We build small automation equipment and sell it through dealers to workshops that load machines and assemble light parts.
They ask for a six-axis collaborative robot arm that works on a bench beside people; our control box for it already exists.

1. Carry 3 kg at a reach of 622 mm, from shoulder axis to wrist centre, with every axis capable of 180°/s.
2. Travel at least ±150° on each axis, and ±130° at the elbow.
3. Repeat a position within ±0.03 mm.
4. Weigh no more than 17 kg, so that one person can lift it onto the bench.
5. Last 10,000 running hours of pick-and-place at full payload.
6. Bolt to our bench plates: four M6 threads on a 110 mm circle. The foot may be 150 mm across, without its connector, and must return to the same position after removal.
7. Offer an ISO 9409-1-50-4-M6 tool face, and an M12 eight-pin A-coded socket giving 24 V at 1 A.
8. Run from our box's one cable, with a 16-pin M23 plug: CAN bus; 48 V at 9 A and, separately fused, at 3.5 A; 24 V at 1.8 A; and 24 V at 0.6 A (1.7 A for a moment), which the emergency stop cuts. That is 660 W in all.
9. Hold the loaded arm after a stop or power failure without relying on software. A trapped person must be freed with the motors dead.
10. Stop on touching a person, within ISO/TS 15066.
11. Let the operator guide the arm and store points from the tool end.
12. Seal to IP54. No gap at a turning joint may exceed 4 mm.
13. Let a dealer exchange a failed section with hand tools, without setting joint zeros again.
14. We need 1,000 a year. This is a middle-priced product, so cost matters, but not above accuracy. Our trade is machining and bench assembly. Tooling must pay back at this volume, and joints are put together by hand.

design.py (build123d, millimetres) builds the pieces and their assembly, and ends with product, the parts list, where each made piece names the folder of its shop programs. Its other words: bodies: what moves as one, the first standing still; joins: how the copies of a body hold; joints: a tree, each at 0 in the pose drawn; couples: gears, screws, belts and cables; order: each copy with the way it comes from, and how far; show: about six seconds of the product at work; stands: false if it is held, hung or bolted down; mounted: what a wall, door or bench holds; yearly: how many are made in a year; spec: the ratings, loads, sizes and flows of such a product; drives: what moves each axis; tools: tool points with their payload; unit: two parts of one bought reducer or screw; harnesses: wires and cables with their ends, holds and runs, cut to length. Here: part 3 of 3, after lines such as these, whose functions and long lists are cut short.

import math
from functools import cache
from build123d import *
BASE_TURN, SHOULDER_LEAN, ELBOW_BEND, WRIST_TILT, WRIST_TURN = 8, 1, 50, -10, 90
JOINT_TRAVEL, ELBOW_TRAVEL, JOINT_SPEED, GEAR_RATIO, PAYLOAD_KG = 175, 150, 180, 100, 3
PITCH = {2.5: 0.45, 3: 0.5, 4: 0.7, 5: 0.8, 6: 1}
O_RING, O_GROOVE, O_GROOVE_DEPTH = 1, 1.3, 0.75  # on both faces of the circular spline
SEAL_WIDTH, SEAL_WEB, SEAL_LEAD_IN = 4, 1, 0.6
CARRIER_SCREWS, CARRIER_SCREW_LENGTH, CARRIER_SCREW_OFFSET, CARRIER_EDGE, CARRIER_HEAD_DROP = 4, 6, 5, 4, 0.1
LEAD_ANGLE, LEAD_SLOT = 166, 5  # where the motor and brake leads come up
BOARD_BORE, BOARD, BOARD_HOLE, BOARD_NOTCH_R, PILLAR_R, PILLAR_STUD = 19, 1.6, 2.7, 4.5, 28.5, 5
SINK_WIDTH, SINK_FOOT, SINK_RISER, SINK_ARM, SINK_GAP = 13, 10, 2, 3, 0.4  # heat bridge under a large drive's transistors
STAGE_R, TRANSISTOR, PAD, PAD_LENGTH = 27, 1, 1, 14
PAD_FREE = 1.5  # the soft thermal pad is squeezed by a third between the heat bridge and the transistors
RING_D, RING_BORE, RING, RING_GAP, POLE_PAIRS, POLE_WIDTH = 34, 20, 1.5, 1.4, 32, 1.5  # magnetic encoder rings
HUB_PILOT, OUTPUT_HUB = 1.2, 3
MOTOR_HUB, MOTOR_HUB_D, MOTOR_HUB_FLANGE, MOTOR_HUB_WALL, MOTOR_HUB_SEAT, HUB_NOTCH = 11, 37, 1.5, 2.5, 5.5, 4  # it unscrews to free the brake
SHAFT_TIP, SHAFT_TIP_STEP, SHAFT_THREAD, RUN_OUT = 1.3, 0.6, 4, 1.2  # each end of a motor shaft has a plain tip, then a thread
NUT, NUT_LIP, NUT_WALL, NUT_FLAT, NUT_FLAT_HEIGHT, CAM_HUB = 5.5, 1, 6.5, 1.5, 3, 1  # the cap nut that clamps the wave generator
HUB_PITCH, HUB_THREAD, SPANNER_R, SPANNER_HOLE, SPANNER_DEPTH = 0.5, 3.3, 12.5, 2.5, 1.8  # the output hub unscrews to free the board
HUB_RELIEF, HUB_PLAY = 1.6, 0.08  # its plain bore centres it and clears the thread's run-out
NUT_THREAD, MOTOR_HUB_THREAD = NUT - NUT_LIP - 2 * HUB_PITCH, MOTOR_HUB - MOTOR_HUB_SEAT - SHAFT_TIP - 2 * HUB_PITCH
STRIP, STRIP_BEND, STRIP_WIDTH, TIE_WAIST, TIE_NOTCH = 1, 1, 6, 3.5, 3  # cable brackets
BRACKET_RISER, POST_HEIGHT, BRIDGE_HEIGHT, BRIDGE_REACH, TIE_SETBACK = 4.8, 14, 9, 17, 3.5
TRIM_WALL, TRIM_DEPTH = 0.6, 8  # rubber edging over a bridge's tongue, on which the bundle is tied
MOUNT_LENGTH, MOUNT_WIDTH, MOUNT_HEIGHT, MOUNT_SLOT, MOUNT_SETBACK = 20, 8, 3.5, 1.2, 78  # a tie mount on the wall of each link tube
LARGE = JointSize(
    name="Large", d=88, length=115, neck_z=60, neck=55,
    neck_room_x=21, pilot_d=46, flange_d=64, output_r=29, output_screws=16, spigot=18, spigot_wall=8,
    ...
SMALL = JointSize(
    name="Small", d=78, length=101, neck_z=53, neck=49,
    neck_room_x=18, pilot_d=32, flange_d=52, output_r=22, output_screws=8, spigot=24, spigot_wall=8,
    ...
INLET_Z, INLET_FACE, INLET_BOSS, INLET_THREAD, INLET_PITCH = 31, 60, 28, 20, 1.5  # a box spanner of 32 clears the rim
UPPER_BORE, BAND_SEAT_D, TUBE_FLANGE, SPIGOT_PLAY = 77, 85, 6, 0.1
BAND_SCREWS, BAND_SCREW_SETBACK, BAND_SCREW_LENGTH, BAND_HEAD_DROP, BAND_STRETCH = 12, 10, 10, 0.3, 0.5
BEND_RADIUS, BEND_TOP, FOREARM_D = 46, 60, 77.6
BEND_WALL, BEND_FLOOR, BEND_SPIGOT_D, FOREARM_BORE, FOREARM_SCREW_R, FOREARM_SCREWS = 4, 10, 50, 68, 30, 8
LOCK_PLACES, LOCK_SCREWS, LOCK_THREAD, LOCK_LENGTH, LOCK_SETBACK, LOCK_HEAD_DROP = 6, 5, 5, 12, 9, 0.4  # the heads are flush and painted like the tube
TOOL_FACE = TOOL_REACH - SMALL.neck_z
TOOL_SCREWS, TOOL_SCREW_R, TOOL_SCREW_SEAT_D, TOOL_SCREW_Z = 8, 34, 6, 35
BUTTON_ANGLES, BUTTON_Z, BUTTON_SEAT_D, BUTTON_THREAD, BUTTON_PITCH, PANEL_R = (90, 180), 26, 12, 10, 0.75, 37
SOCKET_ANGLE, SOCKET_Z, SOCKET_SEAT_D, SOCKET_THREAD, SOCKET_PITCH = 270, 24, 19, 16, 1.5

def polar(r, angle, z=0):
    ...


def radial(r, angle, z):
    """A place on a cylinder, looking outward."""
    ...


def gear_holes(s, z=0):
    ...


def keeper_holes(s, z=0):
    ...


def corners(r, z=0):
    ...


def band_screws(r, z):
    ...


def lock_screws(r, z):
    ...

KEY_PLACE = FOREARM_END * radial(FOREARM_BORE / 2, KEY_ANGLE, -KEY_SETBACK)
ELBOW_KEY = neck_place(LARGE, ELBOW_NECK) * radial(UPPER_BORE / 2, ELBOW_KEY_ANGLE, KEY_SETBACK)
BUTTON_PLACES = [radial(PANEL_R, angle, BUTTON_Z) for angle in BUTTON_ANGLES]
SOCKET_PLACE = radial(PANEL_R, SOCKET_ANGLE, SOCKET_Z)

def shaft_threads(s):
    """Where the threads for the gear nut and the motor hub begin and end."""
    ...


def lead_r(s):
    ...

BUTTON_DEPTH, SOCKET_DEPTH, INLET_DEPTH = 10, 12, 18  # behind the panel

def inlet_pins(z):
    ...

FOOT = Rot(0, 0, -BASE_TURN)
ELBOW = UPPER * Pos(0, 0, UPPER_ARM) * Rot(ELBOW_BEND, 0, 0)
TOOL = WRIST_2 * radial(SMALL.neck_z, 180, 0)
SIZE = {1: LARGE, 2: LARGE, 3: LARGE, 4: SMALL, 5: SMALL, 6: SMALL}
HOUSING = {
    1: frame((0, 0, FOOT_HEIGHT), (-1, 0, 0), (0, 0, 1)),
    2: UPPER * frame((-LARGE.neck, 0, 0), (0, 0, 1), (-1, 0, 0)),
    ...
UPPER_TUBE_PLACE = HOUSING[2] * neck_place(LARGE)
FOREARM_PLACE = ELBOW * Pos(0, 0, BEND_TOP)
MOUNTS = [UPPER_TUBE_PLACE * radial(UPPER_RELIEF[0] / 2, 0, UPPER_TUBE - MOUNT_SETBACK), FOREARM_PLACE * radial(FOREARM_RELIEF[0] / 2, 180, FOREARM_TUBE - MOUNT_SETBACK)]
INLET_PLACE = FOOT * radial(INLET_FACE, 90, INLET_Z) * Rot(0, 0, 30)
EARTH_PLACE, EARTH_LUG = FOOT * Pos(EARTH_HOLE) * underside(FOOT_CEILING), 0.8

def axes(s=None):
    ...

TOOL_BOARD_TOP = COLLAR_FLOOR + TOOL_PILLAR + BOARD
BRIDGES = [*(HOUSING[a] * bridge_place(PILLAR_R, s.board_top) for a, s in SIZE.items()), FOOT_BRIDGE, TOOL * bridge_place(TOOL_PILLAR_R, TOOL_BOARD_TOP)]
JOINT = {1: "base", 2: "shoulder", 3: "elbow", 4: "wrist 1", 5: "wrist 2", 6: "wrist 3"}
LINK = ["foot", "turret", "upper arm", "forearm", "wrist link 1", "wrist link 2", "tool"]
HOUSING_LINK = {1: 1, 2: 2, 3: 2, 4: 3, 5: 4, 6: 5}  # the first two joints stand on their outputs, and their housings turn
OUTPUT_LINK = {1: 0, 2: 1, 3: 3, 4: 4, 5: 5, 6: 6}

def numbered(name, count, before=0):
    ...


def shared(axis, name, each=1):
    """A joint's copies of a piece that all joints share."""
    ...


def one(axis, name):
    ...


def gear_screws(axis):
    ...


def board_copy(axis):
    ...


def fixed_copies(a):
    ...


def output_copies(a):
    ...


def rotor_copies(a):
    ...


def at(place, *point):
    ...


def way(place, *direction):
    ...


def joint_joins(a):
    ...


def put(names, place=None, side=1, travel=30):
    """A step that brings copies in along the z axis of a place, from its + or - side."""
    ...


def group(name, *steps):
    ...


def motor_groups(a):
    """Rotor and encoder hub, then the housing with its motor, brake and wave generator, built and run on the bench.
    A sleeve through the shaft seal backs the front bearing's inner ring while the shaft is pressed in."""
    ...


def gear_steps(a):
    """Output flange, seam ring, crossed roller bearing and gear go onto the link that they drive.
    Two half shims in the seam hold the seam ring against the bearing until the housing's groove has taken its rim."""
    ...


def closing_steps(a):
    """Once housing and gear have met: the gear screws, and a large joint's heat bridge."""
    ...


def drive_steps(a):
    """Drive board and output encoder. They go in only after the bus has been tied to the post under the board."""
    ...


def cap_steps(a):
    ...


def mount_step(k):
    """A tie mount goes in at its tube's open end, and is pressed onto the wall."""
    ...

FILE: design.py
# The turning seams are bare, so each joint is closed from its cap's side. The arm parts at its two tubes into three units, each of which is
# closed, run in and calibrated on the bench, and is exchanged whole: no cap, gear or encoder is opened on the arm.
BASE_UNIT = [
    put("Foot-1"), put("Base socket-1", INLET_PLACE), put("@bridge 7", FOOT, -1, 90), put(["Board screw-25", "Earth screw-1"], FOOT, -1, 90),
    *gear_steps(1), put("@motor 1", HOUSING[1], 1, 120), *closing_steps(1),
    *gear_steps(2), put("@motor 2", HOUSING[2], 1, 120), *closing_steps(2),
    *drive_steps(2), *drive_steps(1), *cap_steps(1), *cap_steps(2),
    put("Floor gasket-1", FOOT, -1), put("Floor plate-1", FOOT, -1), put(numbered("Floor screw", 4), FOOT, -1)]
ELBOW_UNIT = group("elbow unit", put("Elbow bend-1"), *gear_steps(3), put("@motor 3", HOUSING[3], 1, 120), put("Dowel-11", HOUSING[3] * ELBOW_KEY), *closing_steps(3), *drive_steps(3), *cap_steps(3))
WRIST_GROUPS = [
    group("wrist 1", put("@motor 5"), *gear_steps(4)), group("wrist 2", put("@motor 6"), *gear_steps(5)), group("collar", put("Tool collar-1"), *gear_steps(6)),
    group("tool face", put("Tool flange-1"), put("Light ring-1", TOOL, -1), put("Tool socket-1", TOOL * SOCKET_PLACE),
          *(put(name, TOOL * place) for name, place in zip(numbered("Button", 2), BUTTON_PLACES)))]
WRIST_UNIT = group(
    "wrist unit", put("@motor 4"), put("Dowel-10", HOUSING[4] * KEY_PLACE),
    put("@wrist 1", HOUSING[4], -1, 110), *closing_steps(4), *drive_steps(4),
    put("@wrist 2", HOUSING[5], -1, 110), *closing_steps(5), *drive_steps(5),
    put("@collar", HOUSING[6], -1, 110), *closing_steps(6), *drive_steps(6),
    put(numbered("Tool board spacer", 4), TOOL), put("Tool board-1", TOOL), put("@bridge 8", TOOL), put(numbered("Tool board screw", 4), TOOL),
    put("Dowel-9", TOOL), put("@tool face", TOOL), put(numbered("Tool screw", TOOL_SCREWS), TOOL, 1, 50),
    *(step for a in axes(SMALL) for step in cap_steps(a)))
ORDER = [
    *(step for a in axes() for step in motor_groups(a)),
    *(group(f"bridge {k}", put(f"Tie bridge-{k}"), put(f"Edge trim-{k}", place * radial(1, 0, 0))) for k, place in enumerate(BRIDGES, 1)),
    ELBOW_UNIT, *WRIST_GROUPS, WRIST_UNIT, *BASE_UNIT,
    put("Dowel-7", UPPER_TUBE_PLACE), put("Upper arm tube-1", UPPER_TUBE_PLACE), put(numbered("Upper arm screw", LARGE.output_screws), UPPER_TUBE_PLACE, 1, 200),
    mount_step(1), put("@elbow unit", UPPER_TUBE_PLACE),
    *(put(name, UPPER_TUBE_PLACE * place) for name, place in zip(numbered("Band screw", BAND_SCREWS), band_screws(1, 0))),
    {"put": ["Band-1"], "in_place": "opened"},
    put("Dowel-8", FOREARM_PLACE), put("Forearm tube-1", FOREARM_PLACE), put(numbered("Forearm screw", FOREARM_SCREWS), FOREARM_PLACE, 1, 160),
    mount_step(2), put("@wrist unit", FOREARM_PLACE),
    *(put(name, FOREARM_PLACE * place) for name, place in zip(numbered("Lock screw", LOCK_SCREWS), lock_screws(1, 0)))]

# ================================================================ wiring
# Four rails come from the control box, each behind a fuse of its own; the 48 V supply gives 600 W, and 900 W for 4 s.
# +48V: 9 A without end, fused 10 A slow, on two wires; feeds the bridges of base, shoulder and elbow. The shoulder at its rated torque and speed takes 6.7 A.
# WRIST_48V: 3.5 A, fused 4 A slow; feeds the bridges of the three wrists. The box takes the braking energy of both motor rails.
# +24V: 1.8 A, fused 2.5 A; feeds the logic of all seven boards, and stays on after a stop. The tool socket takes it through an electronic fuse that limits at 1.8 A.
# SAFE_24V: 0.6 A, and 1.7 A while the brakes pull in, fused 2 A, and 0.75 A on each board; the only feed of the six brakes and the six gate drivers.
# The box's stop button cuts SAFE_24V by one relay and both motor rails by another: the bridges lose their gate drive and the brakes close, whatever the processors do.
# To free a person, the box's hold-to-run button feeds SAFE_24V alone, and the joint that is chosen opens its brake with the motors dead.
# After a power failure the battery unit is plugged in here in the box's place, and feeds +24V and SAFE_24V; both motor rails stay dead.
# GND has two wires for +48V and two for the other rails. PE earths the foot at its earth screw and each housing through a board pillar.
# CAN_H and CAN_L are a twisted pair of 120 ohms, which ends on the tool board; it has no jacket or screen, as neither would bear the joints' twist.
# The bus parts at a plug pair in the upper arm and in the forearm; the live half has the socket contacts.
# The bus lies loose in each cable tube. Its fine-stranded wires bear 2500 degrees a metre each way, and a joint's travel twists them by 2000 at most;
# both ties of a joint are closed with that joint in the middle of its range.
# On each drive board: J1 and J2 pass the bus on, J3 takes the motor, J4 the brake; both encoder readers are on the board.
# A large one passes +48V on by J6 and J7, and takes the winding's thermistor at J8; a wrist's thermistor comes in with the motor.
# On the tool board: J1 takes the bus, J2 the tool socket, J3 and J4 the hand-guiding and teach buttons.
BUS_PINS = {1: "WRIST_48V", 2: "SAFE_24V", 3: "CAN_H", 4: "PE", 5: "GND", 6: "GND", 7: "CAN_L", 8: "+24V"}
POWER_PINS = {1: "+48V", 2: "+48V", 3: "GND", 4: "GND"}
ALL_PINS = len(BUS_PINS) + len(POWER_PINS)
TOOL_BUS_PINS = {2: "CAN_H", 3: "PE", 4: "GND", 5: "CAN_L", 6: "+24V"}
MOTOR_PINS = {LARGE: {1: "PHASE_U", 2: "PHASE_V", 3: "PHASE_W"}, SMALL: {1: "WINDING_NTC", 3: "GND", 4: "PHASE_U", 5: "PHASE_V", 6: "PHASE_W"}}
THERMISTOR_PINS = {1: "WINDING_NTC", 2: "GND"}
BRAKE_PINS = {1: "BRAKE_FEED", 2: "BRAKE"}
TOOL_PINS = {1: "ANALOG_IN", 2: "ANALOG_OUT", 3: "IN_1", 4: "IN_2", 5: "TOOL_24V", 6: "OUT_1", 7: "OUT_2", 8: "GND"}
BUS_WIRES = {"+48V": "AWG20 PTFE flex red", "WRIST_48V": "AWG20 PTFE flex brown", "GND": "AWG20 PTFE flex black", "+24V": "AWG22 PTFE flex orange",
             "SAFE_24V": "AWG22 PTFE flex violet", "PE": "AWG20 PTFE flex green-yellow"}
CAN_PAIR, CAN_COLOURS = {"kind": "2xAWG26 twisted pair PTFE torsion", "d": 1.75}, {"CAN_H": "white", "CAN_L": "blue"}
MOTOR_COLOURS = {"WINDING_NTC": "white", "GND": "grey", "PHASE_U": "yellow", "PHASE_V": "red", "PHASE_W": "blue"}
PHASE_WIRE, THERMISTOR_WIRE = {LARGE: "AWG18 PTFE flex", SMALL: "AWG20 PTFE flex"}, {LARGE: "AWG28 PTFE", SMALL: "AWG26 PTFE"}
TOOL_COLOURS = ("white", "brown", "green", "yellow", "grey", "pink", "blue", "red")
POWER_AMPS, WRIST_AMPS, LOGIC_AMPS, SAFE_AMPS = (9, 9, 6.7), (3.5, 3.5, 3.5, 3.5, 3.2, 1.6), 1.8, 0.6  # by section of the bus, from the base on
PHASE_AMPS, BRAKE_AMPS = {LARGE: 8.7, SMALL: 2.3}, 0.3  # the most in one phase, standing still at the rated torque
BUNDLE_R = {LARGE: 2.7, SMALL: 2.3}
TUBE_LEAD, NECK_LEAD, THROUGH_JOINT = 62, {LARGE: 50, SMALL: 42}, {LARGE: 158, SMALL: 156}  # free lengths
MOTOR_LEAD, BRAKE_LEAD, POWER_LEAD = 65, 45, {"J6": 40, "J7": 60}
THERMISTOR_LEAD, INLET_LEAD, EARTH_LEAD, TOOL_LEAD = 55, 112, 68, 45
THROUGH_UPPER_ARM, THROUGH_FOREARM, THROUGH_LAST_JOINT, PAIR_LEAD, PAIR_REACH, PAIR_LIFT = 140, 262, 153, 19, 26, 4.8
TAIL = 150  # long enough to be plugged while its unit is held off the tube


def socket(a, ref, **more):
    return {"board": board_copy(a), "ref": ref, "after": shared(a, "Board screw", 4)[-1], **more}


def bus_plug(a, ref, **more):
    """Both sockets of a pair have the same pins and key; the motor's plug fits none of them."""
    return socket(a, ref, keyed=f"labelled {ref}", out=way(HOUSING[a], *polar(1, SIZE[a].sockets[ref][1])), **more)


def power_branch(a, ref, *points):
    return {"power plug": bus_plug(a, ref), "power lead": [POWER_LEAD[ref], *led(HOUSING[a], *points)]} if SIZE[a] is LARGE else {}


def led(place, *points):
    return [at(place, *point) for point in points]


def bridge_tie(k, s):
    place = BRIDGES[k - 1]
    return {"tie": f"Edge trim-{k}", "at": at(place, BRIDGE_REACH - TIE_SETBACK, 0, BRIDGE_HEIGHT + TRIM_WALL + BUNDLE_R[s]), "along": way(place, 1, 0, 0)}


def tube_side(a):
    """From a board's J1 and J6 over its tie bridge and down the cable tube. A wrist's tube is too narrow for the plug, whose housing goes on after threading."""
    h, s, top = HOUSING[a], SIZE[a], SIZE[a].board_top
    return {"plug": bus_plug(a, "J1", fitted_in_place=s is SMALL), "lead": [TUBE_LEAD, *led(h, (21, -19, top + 6), (6, -24, top + 11), (-10, -21, top + 12))],
            **power_branch(a, "J6", (-27, -21, top + 8), (-20, -20, top + 12)),
            "tie": bridge_tie(a, s), "way": led(h, (0, 0, top), (0, 0, 5))}


def neck_side(a):
    """From a board's J2 and J7 down to its tie post and out through the neck."""
    h, s, top = HOUSING[a], SIZE[a], SIZE[a].board_top
    x, y = s.plate_screw_r, -BRACKET_RISER - STRIP - BUNDLE_R[s]
    return {"plug": bus_plug(a, "J2"), "lead": [NECK_LEAD[s], *led(h, (19, -23, top + 5), (x - 2, -13, top + 4))],
            **power_branch(a, "J7", (22, -27, top + 6), (x - 1, -13, top + 4)),
            "tie": {"tie": f"Tie post-{a}", "at": at(h, x, y, s.brake_z + POST_HEIGHT - TIE_SETBACK), "along": way(h, 0, 0, -1)}, "way": led(h, (x + 6, -4, s.brake_z + 0.5))}


def pair_plug(k, side, pins, **more):
    """One half of the plug pair that lies on a link tube's wall, above its tie mount."""
    place = MOUNTS[k - 1]
    return {"on": ("Upper arm tube-1", "Forearm tube-1")[k - 1], "by": f"Micro-Fit 2x{pins // 2}", "at": at(place, -PAIR_REACH, 0, -PAIR_LIFT),
            "out": way(place, side, 0, 0), "row": way(place, 0, 1, 0), **more}


def pair_side(k, s, pins):
    place, mount = MOUNTS[k - 1], f"Tie mount-{k}"
    return {"plug": pair_plug(k, 1, pins, after=mount), "lead": [PAIR_LEAD], "way": [],
            "tie": {"tie": mount, "after": mount, "at": at(place, 0, 0, -MOUNT_HEIGHT - BUNDLE_R[s]), "along": way(place, -1, 0, 0)}}


def bus(section, name, after, start, length, end, *between, **cover):
    """One section of the bus, tied at both sides of the joint that it crosses, or a unit's tail; as far as the elbow it has the wires of +48V too."""
    via, holds, to_tool = ["from", *start["lead"], "first tie", length, *start["way"], *between], {"first tie": start["tie"]}, section == len(WRIST_AMPS)
    if "tie" in end:
        second_length, *second_lead = end["lead"]
        via += [*end["way"][::-1], "second tie", second_length, *second_lead[::-1]]
        holds["second tie"] = end["tie"]
    amps = {"+24V": LOGIC_AMPS} if to_tool else {"+24V": LOGIC_AMPS, "SAFE_24V": SAFE_AMPS, "WRIST_48V": WRIST_AMPS[section]}
    amps["GND"] = round(sum(amps.values()) / (1 if to_tool else 2), 1)
    bus_pin = {net: pin for pin, net in BUS_PINS.items()}
    pins = [(net, bus_pin[net], pin) for pin, net in TOOL_BUS_PINS.items()] if to_tool else [(net, pin, pin) for pin, net in BUS_PINS.items()]
    harness = {"name": name, "after": after, "ends": {"from": start["plug"], "to": end["plug"]}, "holds": holds, "runs": [{"via": [*via, "to"], **cover}],
               "wires": [[net, f"from.{first}", f"to.{second}", BUS_WIRES[net], amps.get(net, 0)] for net, first, second in pins if net in BUS_WIRES],
               "cables": [{**CAN_PAIR, "from": "from", "to": "to", "cores": [[net, str(first), str(second), CAN_COLOURS[net], 0] for net, first, second in pins if net in CAN_COLOURS]}]}
    if section < len(POWER_AMPS):
        power_pins = []
        for plug, side, tie in (("from", start, "first tie"), ("to", end, "second tie")):
            if "power plug" in side:
                harness["ends"][f"power {plug}"] = side["power plug"]
                harness["runs"].append([f"power {plug}", *side["power lead"], tie])
            power_pins.append([f"power {plug}.{pin}" if "power plug" in side else f"{plug}.{len(BUS_PINS) + pin}" for pin in POWER_PINS])
        harness["wires"] += [[net, first, second, BUS_WIRES[net], POWER_AMPS[section] / 2] for net, first, second in zip(POWER_PINS.values(), *power_pins)]
    return harness


def base_harness():
    inlet = {"on": "Base socket-1", "by": "lead", "at": at(INLET_PLACE, 0, 0, -INLET_DEPTH), "out": way(INLET_PLACE, 0, 0, -1),
             "pins": {str(k): at(INLET_PLACE, *p) for k, p in enumerate(inlet_pins(-INLET_DEPTH), 1)}}
    start = {"plug": inlet, "lead": [INLET_LEAD, *led(FOOT, (0, -10, INLET_Z), (0, -32, 44))], "tie": bridge_tie(7, LARGE), "way": []}
    harness = bus(0, "Base bus", "Board screw-4", start, THROUGH_JOINT[LARGE], tube_side(1))
    harness["ends"]["earth"] = {"on": "Earth screw-1", "by": "ring M3", "at": at(EARTH_PLACE, 0, 0, 0), "out": way(FOOT, 0.6, 0.8, 0), "row": [0, 0, -1]}
    harness["runs"].append(["from", EARTH_LEAD, *led(FOOT, (-8, 20, 48)), "earth"])
    harness["wires"].append(["PE", f"from.{ALL_PINS + 1}", "earth.1", BUS_WIRES["PE"]])
    return harness


TOOL_SIDE = {"plug": {"board": "Tool board-1", "ref": "J1"}, "lead": [TOOL_LEAD, *led(TOOL, (14, -15, 17), (4, -14, 20), (-7, -17, 22))],
             "tie": bridge_tie(8, SMALL), "way": led(TOOL, (0, 0, TOOL_BOARD_TOP))}


def motor_leads(a):
    """The stator comes with its plugs on: its leads are laid into the open slots of the rear plate and the board."""
    h, s, top = HOUSING[a], SIZE[a], SIZE[a].board_top
    stator_end = {"on": one(a, "stator"), "by": "lead", "at": at(h, *polar(lead_r(s), LEAD_ANGLE, s.stack_z + s.stack + s.end_turns)), "out": way(h, *polar(0.6, LEAD_ANGLE, 0.8)), "pitch": 0.6}
    rise = led(h, polar(s.brake_d / 2 + 4, LEAD_ANGLE - 2, s.brake_z + 6), polar(s.board_notch_at, LEAD_ANGLE - 3, top))
    ends, runs = {"motor": stator_end, "drive": socket(a, "J3")}, [["motor", MOTOR_LEAD, *rise, *led(h, (-24, 20, top + 6)), "drive"]]
    pins = [(net, f"drive.{pin}") for pin, net in MOTOR_PINS[s].items()]
    if s is LARGE:
        ends["thermistor"] = socket(a, "J8")
        runs.append(["motor", THERMISTOR_LEAD, *rise, *led(h, (-30, 11, top + 12)), "thermistor"])
        pins += [(net, f"thermistor.{pin}") for pin, net in THERMISTOR_PINS.items()]
    wires = [[net, f"motor.{k}", pin, f"{(PHASE_WIRE if 'PHASE' in net else THERMISTOR_WIRE)[s]} {MOTOR_COLOURS[net]}", PHASE_AMPS[s] * ("PHASE" in net)] for k, (net, pin) in enumerate(pins, 1)]
    return {"name": f"Motor {a}", "after": one(a, "stator"), "ends": ends, "runs": runs, "wires": wires}


def brake_leads(a):
    h, s = HOUSING[a], SIZE[a]
    brake_end = {"on": one(a, "brake"), "by": "lead", "at": at(h, *polar(s.brake_d / 2 - 2, LEAD_ANGLE + 5, s.brake_top)), "out": way(h, 0, 0, 1), "pitch": 1}
    points = led(h, polar(s.board_notch_at - 1, LEAD_ANGLE + 5, s.board_top), (-27, 2, s.board_top + 13))
    return {"name": f"Brake {a}", "after": board_copy(a), "ends": {"brake": brake_end, "drive": socket(a, "J4")}, "runs": [{"via": ["brake", BRAKE_LEAD, *points, "drive"], "cover": "twisted"}],
            "wires": [[net, f"brake.{pin}", f"drive.{pin}", f"AWG26 PTFE {colour}", BRAKE_AMPS] for (pin, net), colour in zip(BRAKE_PINS.items(), ("red", "brown"))]}


def tool_leads(copy, place, depth, ref, pins, size, length, *points):
    """Leads of a unit in the tool flange, long enough to plug in before the flange goes on."""
    unit = {"on": copy, "by": "lead", "at": at(TOOL * place, 0, 0, -depth), "out": way(TOOL * place, 0, 0, -1), "pitch": 1}
    amps = {"TOOL_24V": 1.5, "GND": 1.5 if "TOOL_24V" in pins.values() else 0}
    return {"name": f"{copy} leads", "after": "Dowel-9", "ends": {"unit": unit, "board": {"board": "Tool board-1", "ref": ref, "keyed": "label"}}, "runs": [["unit", length, *led(TOOL, *points), "board"]],
            "wires": [[net, f"unit.{pin}", f"board.{pin}", f"{size} PTFE {TOOL_COLOURS[pin - 1]}", amps.get(net, 0)] for pin, net in pins.items()]}


HARNESSES = [
    base_harness(),
    bus(1, "Shoulder bus", "Board screw-8", neck_side(1), THROUGH_JOINT[LARGE], tube_side(2)),
    bus(2, "Upper arm bus", gear_screws(2)[-1], neck_side(2), THROUGH_UPPER_ARM, pair_side(1, LARGE, ALL_PINS), at(UPPER_TUBE_PLACE, 0, 0, TUBE_FLANGE), cover="ties"),
    bus(2, "Elbow tail", gear_screws(3)[-1], neck_side(3), TAIL, {"plug": pair_plug(1, -1, ALL_PINS, mates="Upper arm bus.to")},
        *led(UPPER_TUBE_PLACE, (-20, 0, 140), (-10, 18, 112), (8, 18, 130), (20, 5, 148))),
    bus(3, "Forearm bus", shared(3, "Board screw", 4)[-1], tube_side(3), THROUGH_FOREARM, pair_side(2, SMALL, len(BUS_PINS)), *led(ELBOW, (-14, 0, 14), (0, 0, BEND_TOP))),
    bus(3, "Wrist tail", gear_screws(4)[-1], neck_side(4), TAIL, {"plug": pair_plug(2, -1, len(BUS_PINS), mates="Forearm bus.to")},
        *led(FOREARM_PLACE, (16, 0, 102), (10, 18, 72), (-6, 18, 88), (-17, 5, 103))),
    bus(4, "Wrist 1 bus", gear_screws(5)[-1], tube_side(4), THROUGH_JOINT[SMALL], neck_side(5)),
    bus(5, "Wrist 2 bus", gear_screws(6)[-1], tube_side(5), THROUGH_JOINT[SMALL], neck_side(6)),
    bus(6, "Wrist 3 bus", "Tool board screw-4", tube_side(6), THROUGH_LAST_JOINT, TOOL_SIDE),
    *(leads(a) for a in axes() for leads in (motor_leads, brake_leads)),
    tool_leads("Tool socket-1", SOCKET_PLACE, SOCKET_DEPTH, "J2", TOOL_PINS, "AWG26", 72, (8, -14, 28), (18, -2, 28), (12, 12, 29)),
    tool_leads("Button-1", BUTTON_PLACES[0], BUTTON_DEPTH, "J3", {1: "BUTTON_1", 2: "GND"}, "AWG28", 65, (-6, 20, 29), (-20, 14, 30), (-22, 5, 30)),
    tool_leads("Button-2", BUTTON_PLACES[1], BUTTON_DEPTH, "J4", {1: "BUTTON_2", 2: "GND"}, "AWG28", 65, (-18, -4, 30), (-2, 2, 31), (0, -12, 31))]

# ================================================================ product
WHITE = "#f1f1ef paint"


def made(name, material, finish, **more):
    return {name: {"folder": name.lower().replace(" ", "_"), "material": material, "finish": finish, **more}}


def bought(name, what, material, finish, grams, *threads, **more):
    return {name: {"bought": what, "material": material, "finish": finish, "grams": grams, **({"threads": list(threads)} if threads else {}), **more}}


def thread(d, start, length, male=False, pitch=None):
    x, y, z = start
    return {"male": male, "d": d, "pitch": pitch or PITCH[d], "from": [x, y, z], "to": [x, y, z - length]}


def joint_pieces(s, flange, gear, motor, brake, ball, guide, preload, grams):
    # Gear set, crossed roller bearing and brake are ordered with this joint's outside sizes, pilots and bolt circles
    n = s.name
    cross = f"sealed crossed roller bearing {s.cross_bore} x {s.gear_d} x {s.cross_width} with bolt holes in both rings"
    brake_threads = [thread(2.5, p, 6) for p in corners(PILLAR_R, s.brake_top)] if s is LARGE else []
    return {
        **made(f"{n} cap", "aluminium 6061-T6", WHITE),
        **made(f"{n} gasket", "silicone", "#dcdcda rubber"),
        **made(f"{n} output flange", *flange),
        **made(f"{n} cable tube", "stainless steel 304", "stainless steel", threads=[thread(s.tube_seat_d, (0, 0, s.tube_top), HUB_THREAD, True, HUB_PITCH)]),
        **made(f"{n} seam ring", "rubber NBR", "black rubber"),
        **made(f"{n} seam insert", "steel DC01", "blackened steel"),
        **made(f"{n} seal carrier", "aluminium 6061-T6", "aluminium"),
        **made(f"{n} motor shaft", "alloy steel 42CrMo4", "steel", threads=[thread(s.nose_d, (0, 0, max(ends)), SHAFT_THREAD, True, HUB_PITCH) for ends in shaft_threads(s)]),
        **made(f"{n} gear nut", "stainless steel 303", "stainless steel", threads=[thread(s.nose_d, (0, 0, NUT), NUT_THREAD, pitch=HUB_PITCH)]),
        **made(f"{n} rear plate", "aluminium 6061-T6", "aluminium"),
        **made(f"{n} motor hub", "aluminium 6061-T6", "aluminium", threads=[thread(s.nose_d, (0, 0, MOTOR_HUB_THREAD - MOTOR_HUB), MOTOR_HUB_THREAD, pitch=HUB_PITCH)]),
        **made(f"{n} output hub", "aluminium 6061-T6", "aluminium", threads=[thread(s.tube_seat_d, (0, 0, OUTPUT_HUB), OUTPUT_HUB + HUB_PILOT - HUB_RELIEF, pitch=HUB_PITCH)]),
        **bought(f"{n} cross roller inner ring", cross, "steel", "steel", grams["inner"]),
        **bought(f"{n} cross roller outer ring", cross, "steel", "steel", grams["outer"],
                 *(thread(3, p, s.cross_width) for p in gear_holes(s, s.cross_top)), *(thread(2.5, p, s.cross_width) for p in keeper_holes(s, s.cross_top))),
        **bought(f"{n} flexspline", gear, "steel", "steel", grams["cup"]),
        **bought(f"{n} circular spline", gear, "steel", "blackened steel", grams["spline"]),
        **bought(f"{n} wave generator", gear, "steel", "steel", grams["cam"]),
        **bought(f"{n} stator", motor, "steel", "copper", grams["stator"]),
        **bought(f"{n} rotor", motor, "steel", "nickel", grams["rotor"]),
        **bought(f"{n} brake", brake, "steel", "zinc steel", grams["brake"], *brake_threads),
        **bought(f"{n} brake disc", brake, "steel", "blackened steel", grams["disc"]),
        f"{n} bearing inner ring": {"bought": ball},
        f"{n} bearing outer ring": {"bought": ball},
        f"{n} tube bearing inner ring": {"bought": guide},
        f"{n} tube bearing outer ring": {"bought": guide},
        **bought(f"{n} gear seal", f"O-ring {s.o_ring_bore} x {O_RING} NBR", "rubber NBR", "black rubber", 0.2),
        **bought(f"{n} shaft seal", f"rotary shaft lip seal {s.seal_bore} x {s.seal_d} x {SEAL_WIDTH} NBR", "rubber NBR", "black rubber", 2),
        **bought(f"{n} vee ring", f"V-ring seal, form A, for a {s.tube_d} shaft, NBR", "rubber NBR", "black rubber", 0.6),
        **bought(f"{n} wave washer", f"bearing preload wave washer for a {s.ball_d} bore, 0.4 thick, 1.2 high when free, {preload}", "spring steel", "blackened steel", 1, flexible=True),
        **bought(f"{n} cable guard", f"rubber edge grommet for a {s.tube_bore} bore", "rubber NBR", "black rubber", 0.3),
        **bought(f"{n} pillar", f"hexagon standoff M2.5 x {s.pillar} male-female", "brass", "brass", round(0.11 * s.pillar, 1), thread(2.5, (0, 0, 0), PILLAR_STUD, True), thread(2.5, (0, 0, s.pillar), PILLAR_STUD)),
        f"{n} gear screw": {"bought": f"ISO4762 M3x{s.gear_screw}"},
        f"{n} flexspline screw": {"bought": f"ISO4762 M{s.flex_thread}x8"}}


PIECES = {
    **made("Foot", "aluminium A356", WHITE),
    **made("Floor plate", "aluminium 5052-H32", "aluminium"),
    **made("Floor gasket", "silicone", "#dcdcda rubber"),
    **made("Shoulder housing", "aluminium A356", WHITE),
    **made("Elbow housing", "aluminium A356", WHITE),
    **made("Forearm housing", "aluminium A356", WHITE),
    **made("Wrist housing", "aluminium A356", WHITE),
    **made("Upper arm tube", "aluminium 6061-T6", WHITE),
    **made("Band", "silicone", "#6c6c6e rubber"),
    **made("Elbow bend", "aluminium A356", WHITE),
    **made("Forearm tube", "aluminium 6061-T6", WHITE),
    **made("Tool collar", "aluminium 6061-T6", "aluminium"),
    **made("Tool flange", "aluminium 6061-T6", "aluminium"),
    **made("Light ring", "silicone", "#e6f4ee rubber"),
    **made("Tie post", "stainless steel 304", "stainless steel"),
    **made("Tie bridge", "stainless steel 304", "stainless steel"),
    **made("Heat bridge", "aluminium 6063-T6", "aluminium"),
    **made("Drive board", "FR4", "green"),
    **made("Wrist drive board", "FR4", "green"),
    **made("Tool board", "FR4", "green"),
    **joint_pieces(LARGE, ("steel C45", "nickel"),
                   "strain wave reducer set, size 20, 100:1, cup type, 52 N m at 2000 rpm, 64 N m average, 107 N m peak",
                   "frameless brushless motor 68 x 17, 48 V 300 W, 0.97 N m, 2.1 N m peak, 3000 rpm, with thermistor",
                   "spring-applied holding brake 24 V 7 W, 1.2 N m", "BEARING 6805", "BEARING 6703", "4 waves, 53 N",
                   dict(inner=150, outer=205, cup=36, spline=245, cam=78, stator=325, rotor=87, brake=215, disc=12)),
    **joint_pieces(SMALL, ("aluminium 7075-T6", "#55534e aluminium"),
                   "strain wave reducer set, size 14, 100:1, cup type, 10 N m rated, 36 N m peak",
                   "frameless brushless motor 50 x 10, 48 V 65 W, 0.2 N m, 0.6 N m peak, 3000 rpm, with thermistor",
                   "spring-applied holding brake 24 V 5 W, 0.4 N m", "BEARING 6803", "BEARING 6701", "3 waves, 32 N",
                   dict(inner=130, outer=165, cup=17, spline=155, cam=36, stator=115, rotor=28, brake=100, disc=5)),
    **bought("Encoder ring", f"magnetic nonius encoder ring {RING_BORE} x {RING_D}, {POLE_PAIRS} pole pairs of {POLE_WIDTH} mm poles, 19 bit", "ferrite", "#3a3532 plastic", 4),
    **bought("Button", "sealed low-profile push button M10, 24 V 0.1 A, with leads", "PA6", "black plastic", 3, thread(BUTTON_THREAD, (0, 0, 0), BUTTON_DEPTH, True, BUTTON_PITCH)),
    **bought("Tool socket", "M12 panel socket, 8 pins, 30 V 2 A, with leads", "brass", "nickel", 14, thread(SOCKET_THREAD, (0, 0, 0), SOCKET_DEPTH, True, SOCKET_PITCH)),
    **bought("Base socket", "M23 panel socket, 16 pins, 100 V 8 A a pin, with leads", "brass", "nickel", 55, thread(INLET_THREAD, (0, 0, 0), INLET_DEPTH, True, INLET_PITCH)),
    **bought("Tool board spacer", "round spacer 2.7 x 5 x 3", "brass", "brass", 0.4),
    **bought("Edge trim", "rubber edge trim for 1 mm sheet, 6 long", "rubber EPDM", "black rubber", 0.03),
    **bought("Tie mount", f"self-adhesive cable tie mount, {MOUNT_LENGTH} x {MOUNT_WIDTH}", "PA6", "black plastic", 0.6),
    **bought("Thermal pad", f"soft thermal gap pad {SINK_WIDTH} x {PAD_LENGTH} x {PAD_FREE}, 5 W/m K, insulating, adhesive on one side", "silicone", "#8fa6c4 rubber", 0.6),
    "Dowel": {"bought": "ISO2338 3x8"},
    "Gear dowel": {"bought": "ISO2338 3x8"},
    "Band screw": {"bought": f"ISO10642 M4x{BAND_SCREW_LENGTH}"},
    "Lock screw": {"bought": f"ISO10642 M{LOCK_THREAD}x{LOCK_LENGTH}", "finish": WHITE},
    "Carrier screw": {"bought": f"ISO10642 M2.5x{CARRIER_SCREW_LENGTH}"},
    "Floor screw": {"bought": "ISO4762 M2.5x6"},
    "Earth screw": {"bought": "ISO4762 M3x6"},
    "Upper arm screw": {"bought": "ISO4762 M3x12"},
    "Forearm screw": {"bought": "ISO4762 M4x14"},
    "Tool screw": {"bought": "ISO4762 M3x30", "finish": "blackened steel"},
    "Tool board screw": {"bought": "ISO4762 M2.5x10"},
    "Keeper screw": {"bought": "ISO4762 M2.5x12"},
    "Output screw": {"bought": "ISO4762 M3x25"},
    "Plate screw": {"bought": "ISO4762 M3x10"},
    "Heat bridge screw": {"bought": "ISO4762 M3x20"},
    "Brake screw": {"bought": "ISO4762 M2.5x12"},
    "Board screw": {"bought": "ISO4762 M2.5x6"},
    "Cap screw": {"bought": "ISO4762 M2.5x8", "finish": "blackened steel"}}

BODIES = {link: [] for link in LINK}
for a in axes():
    BODIES[LINK[HOUSING_LINK[a]]] += fixed_copies(a)
    BODIES[LINK[OUTPUT_LINK[a]]] += output_copies(a)
    BODIES[f"{JOINT[a]} rotor"] = rotor_copies(a)
BODIES["foot"].insert(0, "Foot-1")
BODIES["upper arm"] += ["Upper arm tube-1", "Band-1", "Tie mount-1", "Dowel-7", "Dowel-11", *numbered("Upper arm screw", LARGE.output_screws), *numbered("Band screw", BAND_SCREWS)]
BODIES["forearm"] += ["Elbow bend-1", "Forearm tube-1", "Tie mount-2", "Dowel-8", "Dowel-10", *numbered("Forearm screw", FOREARM_SCREWS), *numbered("Lock screw", LOCK_SCREWS)]
BODIES["tool"] += ["Tool collar-1", "Tool flange-1", "Light ring-1", "Tool socket-1", "Tool board-1", "Tie bridge-8", "Edge trim-8", "Dowel-9", *numbered("Button", 2),
                   *numbered("Tool screw", TOOL_SCREWS), *numbered("Tool board spacer", 4), *numbered("Tool board screw", 4)]

# For each axis: its sense along the housing's z, its travel each way from the middle of its range, and how far it stands from that middle.
TRAVEL = {1: (1, JOINT_TRAVEL, BASE_TURN), 2: (-1, JOINT_TRAVEL, SHOULDER_LEAN), 3: (-1, ELBOW_TRAVEL, ELBOW_BEND),
          4: (1, JOINT_TRAVEL, WRIST_TILT), 5: (-1, JOINT_TRAVEL, WRIST_TURN), 6: (-1, JOINT_TRAVEL, 0)}


def hinges(a):
    sense, travel, stands = TRAVEL[a]
    centre, housing_turns = at(HOUSING[a], 0, 0, 0), HOUSING_LINK[a] == a
    return [{"name": JOINT[a], "type": "hinge", "on": LINK[a - 1], "moves": LINK[a], "at": centre, "axis": way(HOUSING[a], 0, 0, sense), "range": [-travel - stands, travel - stands]},
            {"name": f"{JOINT[a]} rotor", "type": "hinge", "on": LINK[HOUSING_LINK[a]], "moves": f"{JOINT[a]} rotor", "at": centre,
             "axis": way(HOUSING[a], 0, 0, -sense if housing_turns else sense)}]


# Continuous and peak torque at the joint, N m.
# Large: the motor's 0.97 N m, less 0.04 for the seals, x 100 x 75 % gives 70; the gear sets the limit, with 64 as a lasting load and 107 at peak.
# At 2000 rpm it lasts 10,000 hours at 52 and 5,400 at 64. The level arm asks 56 of the shoulder, and 58 with the load's centre 50 off a tool face that points outward.
# Small: the gear's 10 and 36, which the motor's 0.2 and 0.6 N m reach at 60 %.
# The gear and output screws are class 12.9, tightened to 2.5 kN on degreased faces (170 N/mm2 under a head, where the casting bears 220). At a friction of 0.15
# a large gear's twelve hold 169 N m and its output's sixteen 174, against the brake's 120; a dowel backs each.
TORQUE = {LARGE: (64, 107), SMALL: (10, 36)}

product = {
    "name": "Six-axis collaborative robot arm, 3 kg",
    "yearly": 1000,
    "pieces": PIECES,
    "bodies": BODIES,
    # Every screw and both threaded sockets go in with thread locker, the encoder hubs and gear nuts with a low-strength one.
    "joins": [*(join for a in axes() for join in joint_joins(a)),
              *([f"Edge trim-{k}", f"Tie bridge-{k}", "glue"] for k in range(1, len(BRIDGES) + 1)),
              ["Tie mount-1", "Upper arm tube-1", "glue"], ["Tie mount-2", "Forearm tube-1", "glue"]],
    "joints": [hinge for a in axes() for hinge in hinges(a)],
    "couples": [{"follows": f"{JOINT[a]} rotor", "drive": JOINT[a], "ratio": -GEAR_RATIO, "between": [one(a, "wave generator"), one(a, "flexspline")], "unit": True} for a in axes()],
    "drives": [{"joint": JOINT[a], "by": [one(a, "stator"), one(a, "rotor")], "rated": TORQUE[s][0], "peak": TORQUE[s][1], "speed": JOINT_SPEED, "brake": True} for a, s in SIZE.items()],
    "tools": [{"on": "Tool flange-1", "at": at(TOOL, 0, 0, TOOL_FACE), "payload_kg": PAYLOAD_KG}],
    "order": ORDER,
    "harnesses": HARNESSES,
    "show": [
        {"move": {"base": -50, "shoulder": 15, "elbow": 25, "wrist 1": 9, "wrist 2": 0, "wrist 3": -90}, "seconds": 1.1},
        {"move": {"shoulder": 30, "elbow": 42, "wrist 1": -23}, "seconds": 0.7},
        {"move": {"shoulder": 10, "elbow": 20, "wrist 1": 19}, "seconds": 0.7},
        {"move": {"base": 10, "shoulder": -10, "elbow": 15, "wrist 1": 20, "wrist 2": -70, "wrist 3": 0}, "seconds": 1},
        {"move": {"base": 70, "shoulder": 15, "elbow": 25, "wrist 1": 9, "wrist 2": 0, "wrist 3": 90}, "seconds": 1},
        {"move": {"shoulder": 30, "elbow": 42, "wrist 1": -23}, "seconds": 0.7},
        {"move": {"base": 0, "shoulder": 0, "elbow": 0, "wrist 1": 0, "wrist 2": 0, "wrist 3": 0}, "seconds": 1.2}],
    "stands": False,
    "mounted": ["Foot-1"],
    "spec": {"grams": 15000, "volts": 48, "watts": 660, "ip": 54, "mates": [["Tool flange-1", "PCD 50"], ["Foot-1", "PCD 110"]]}}
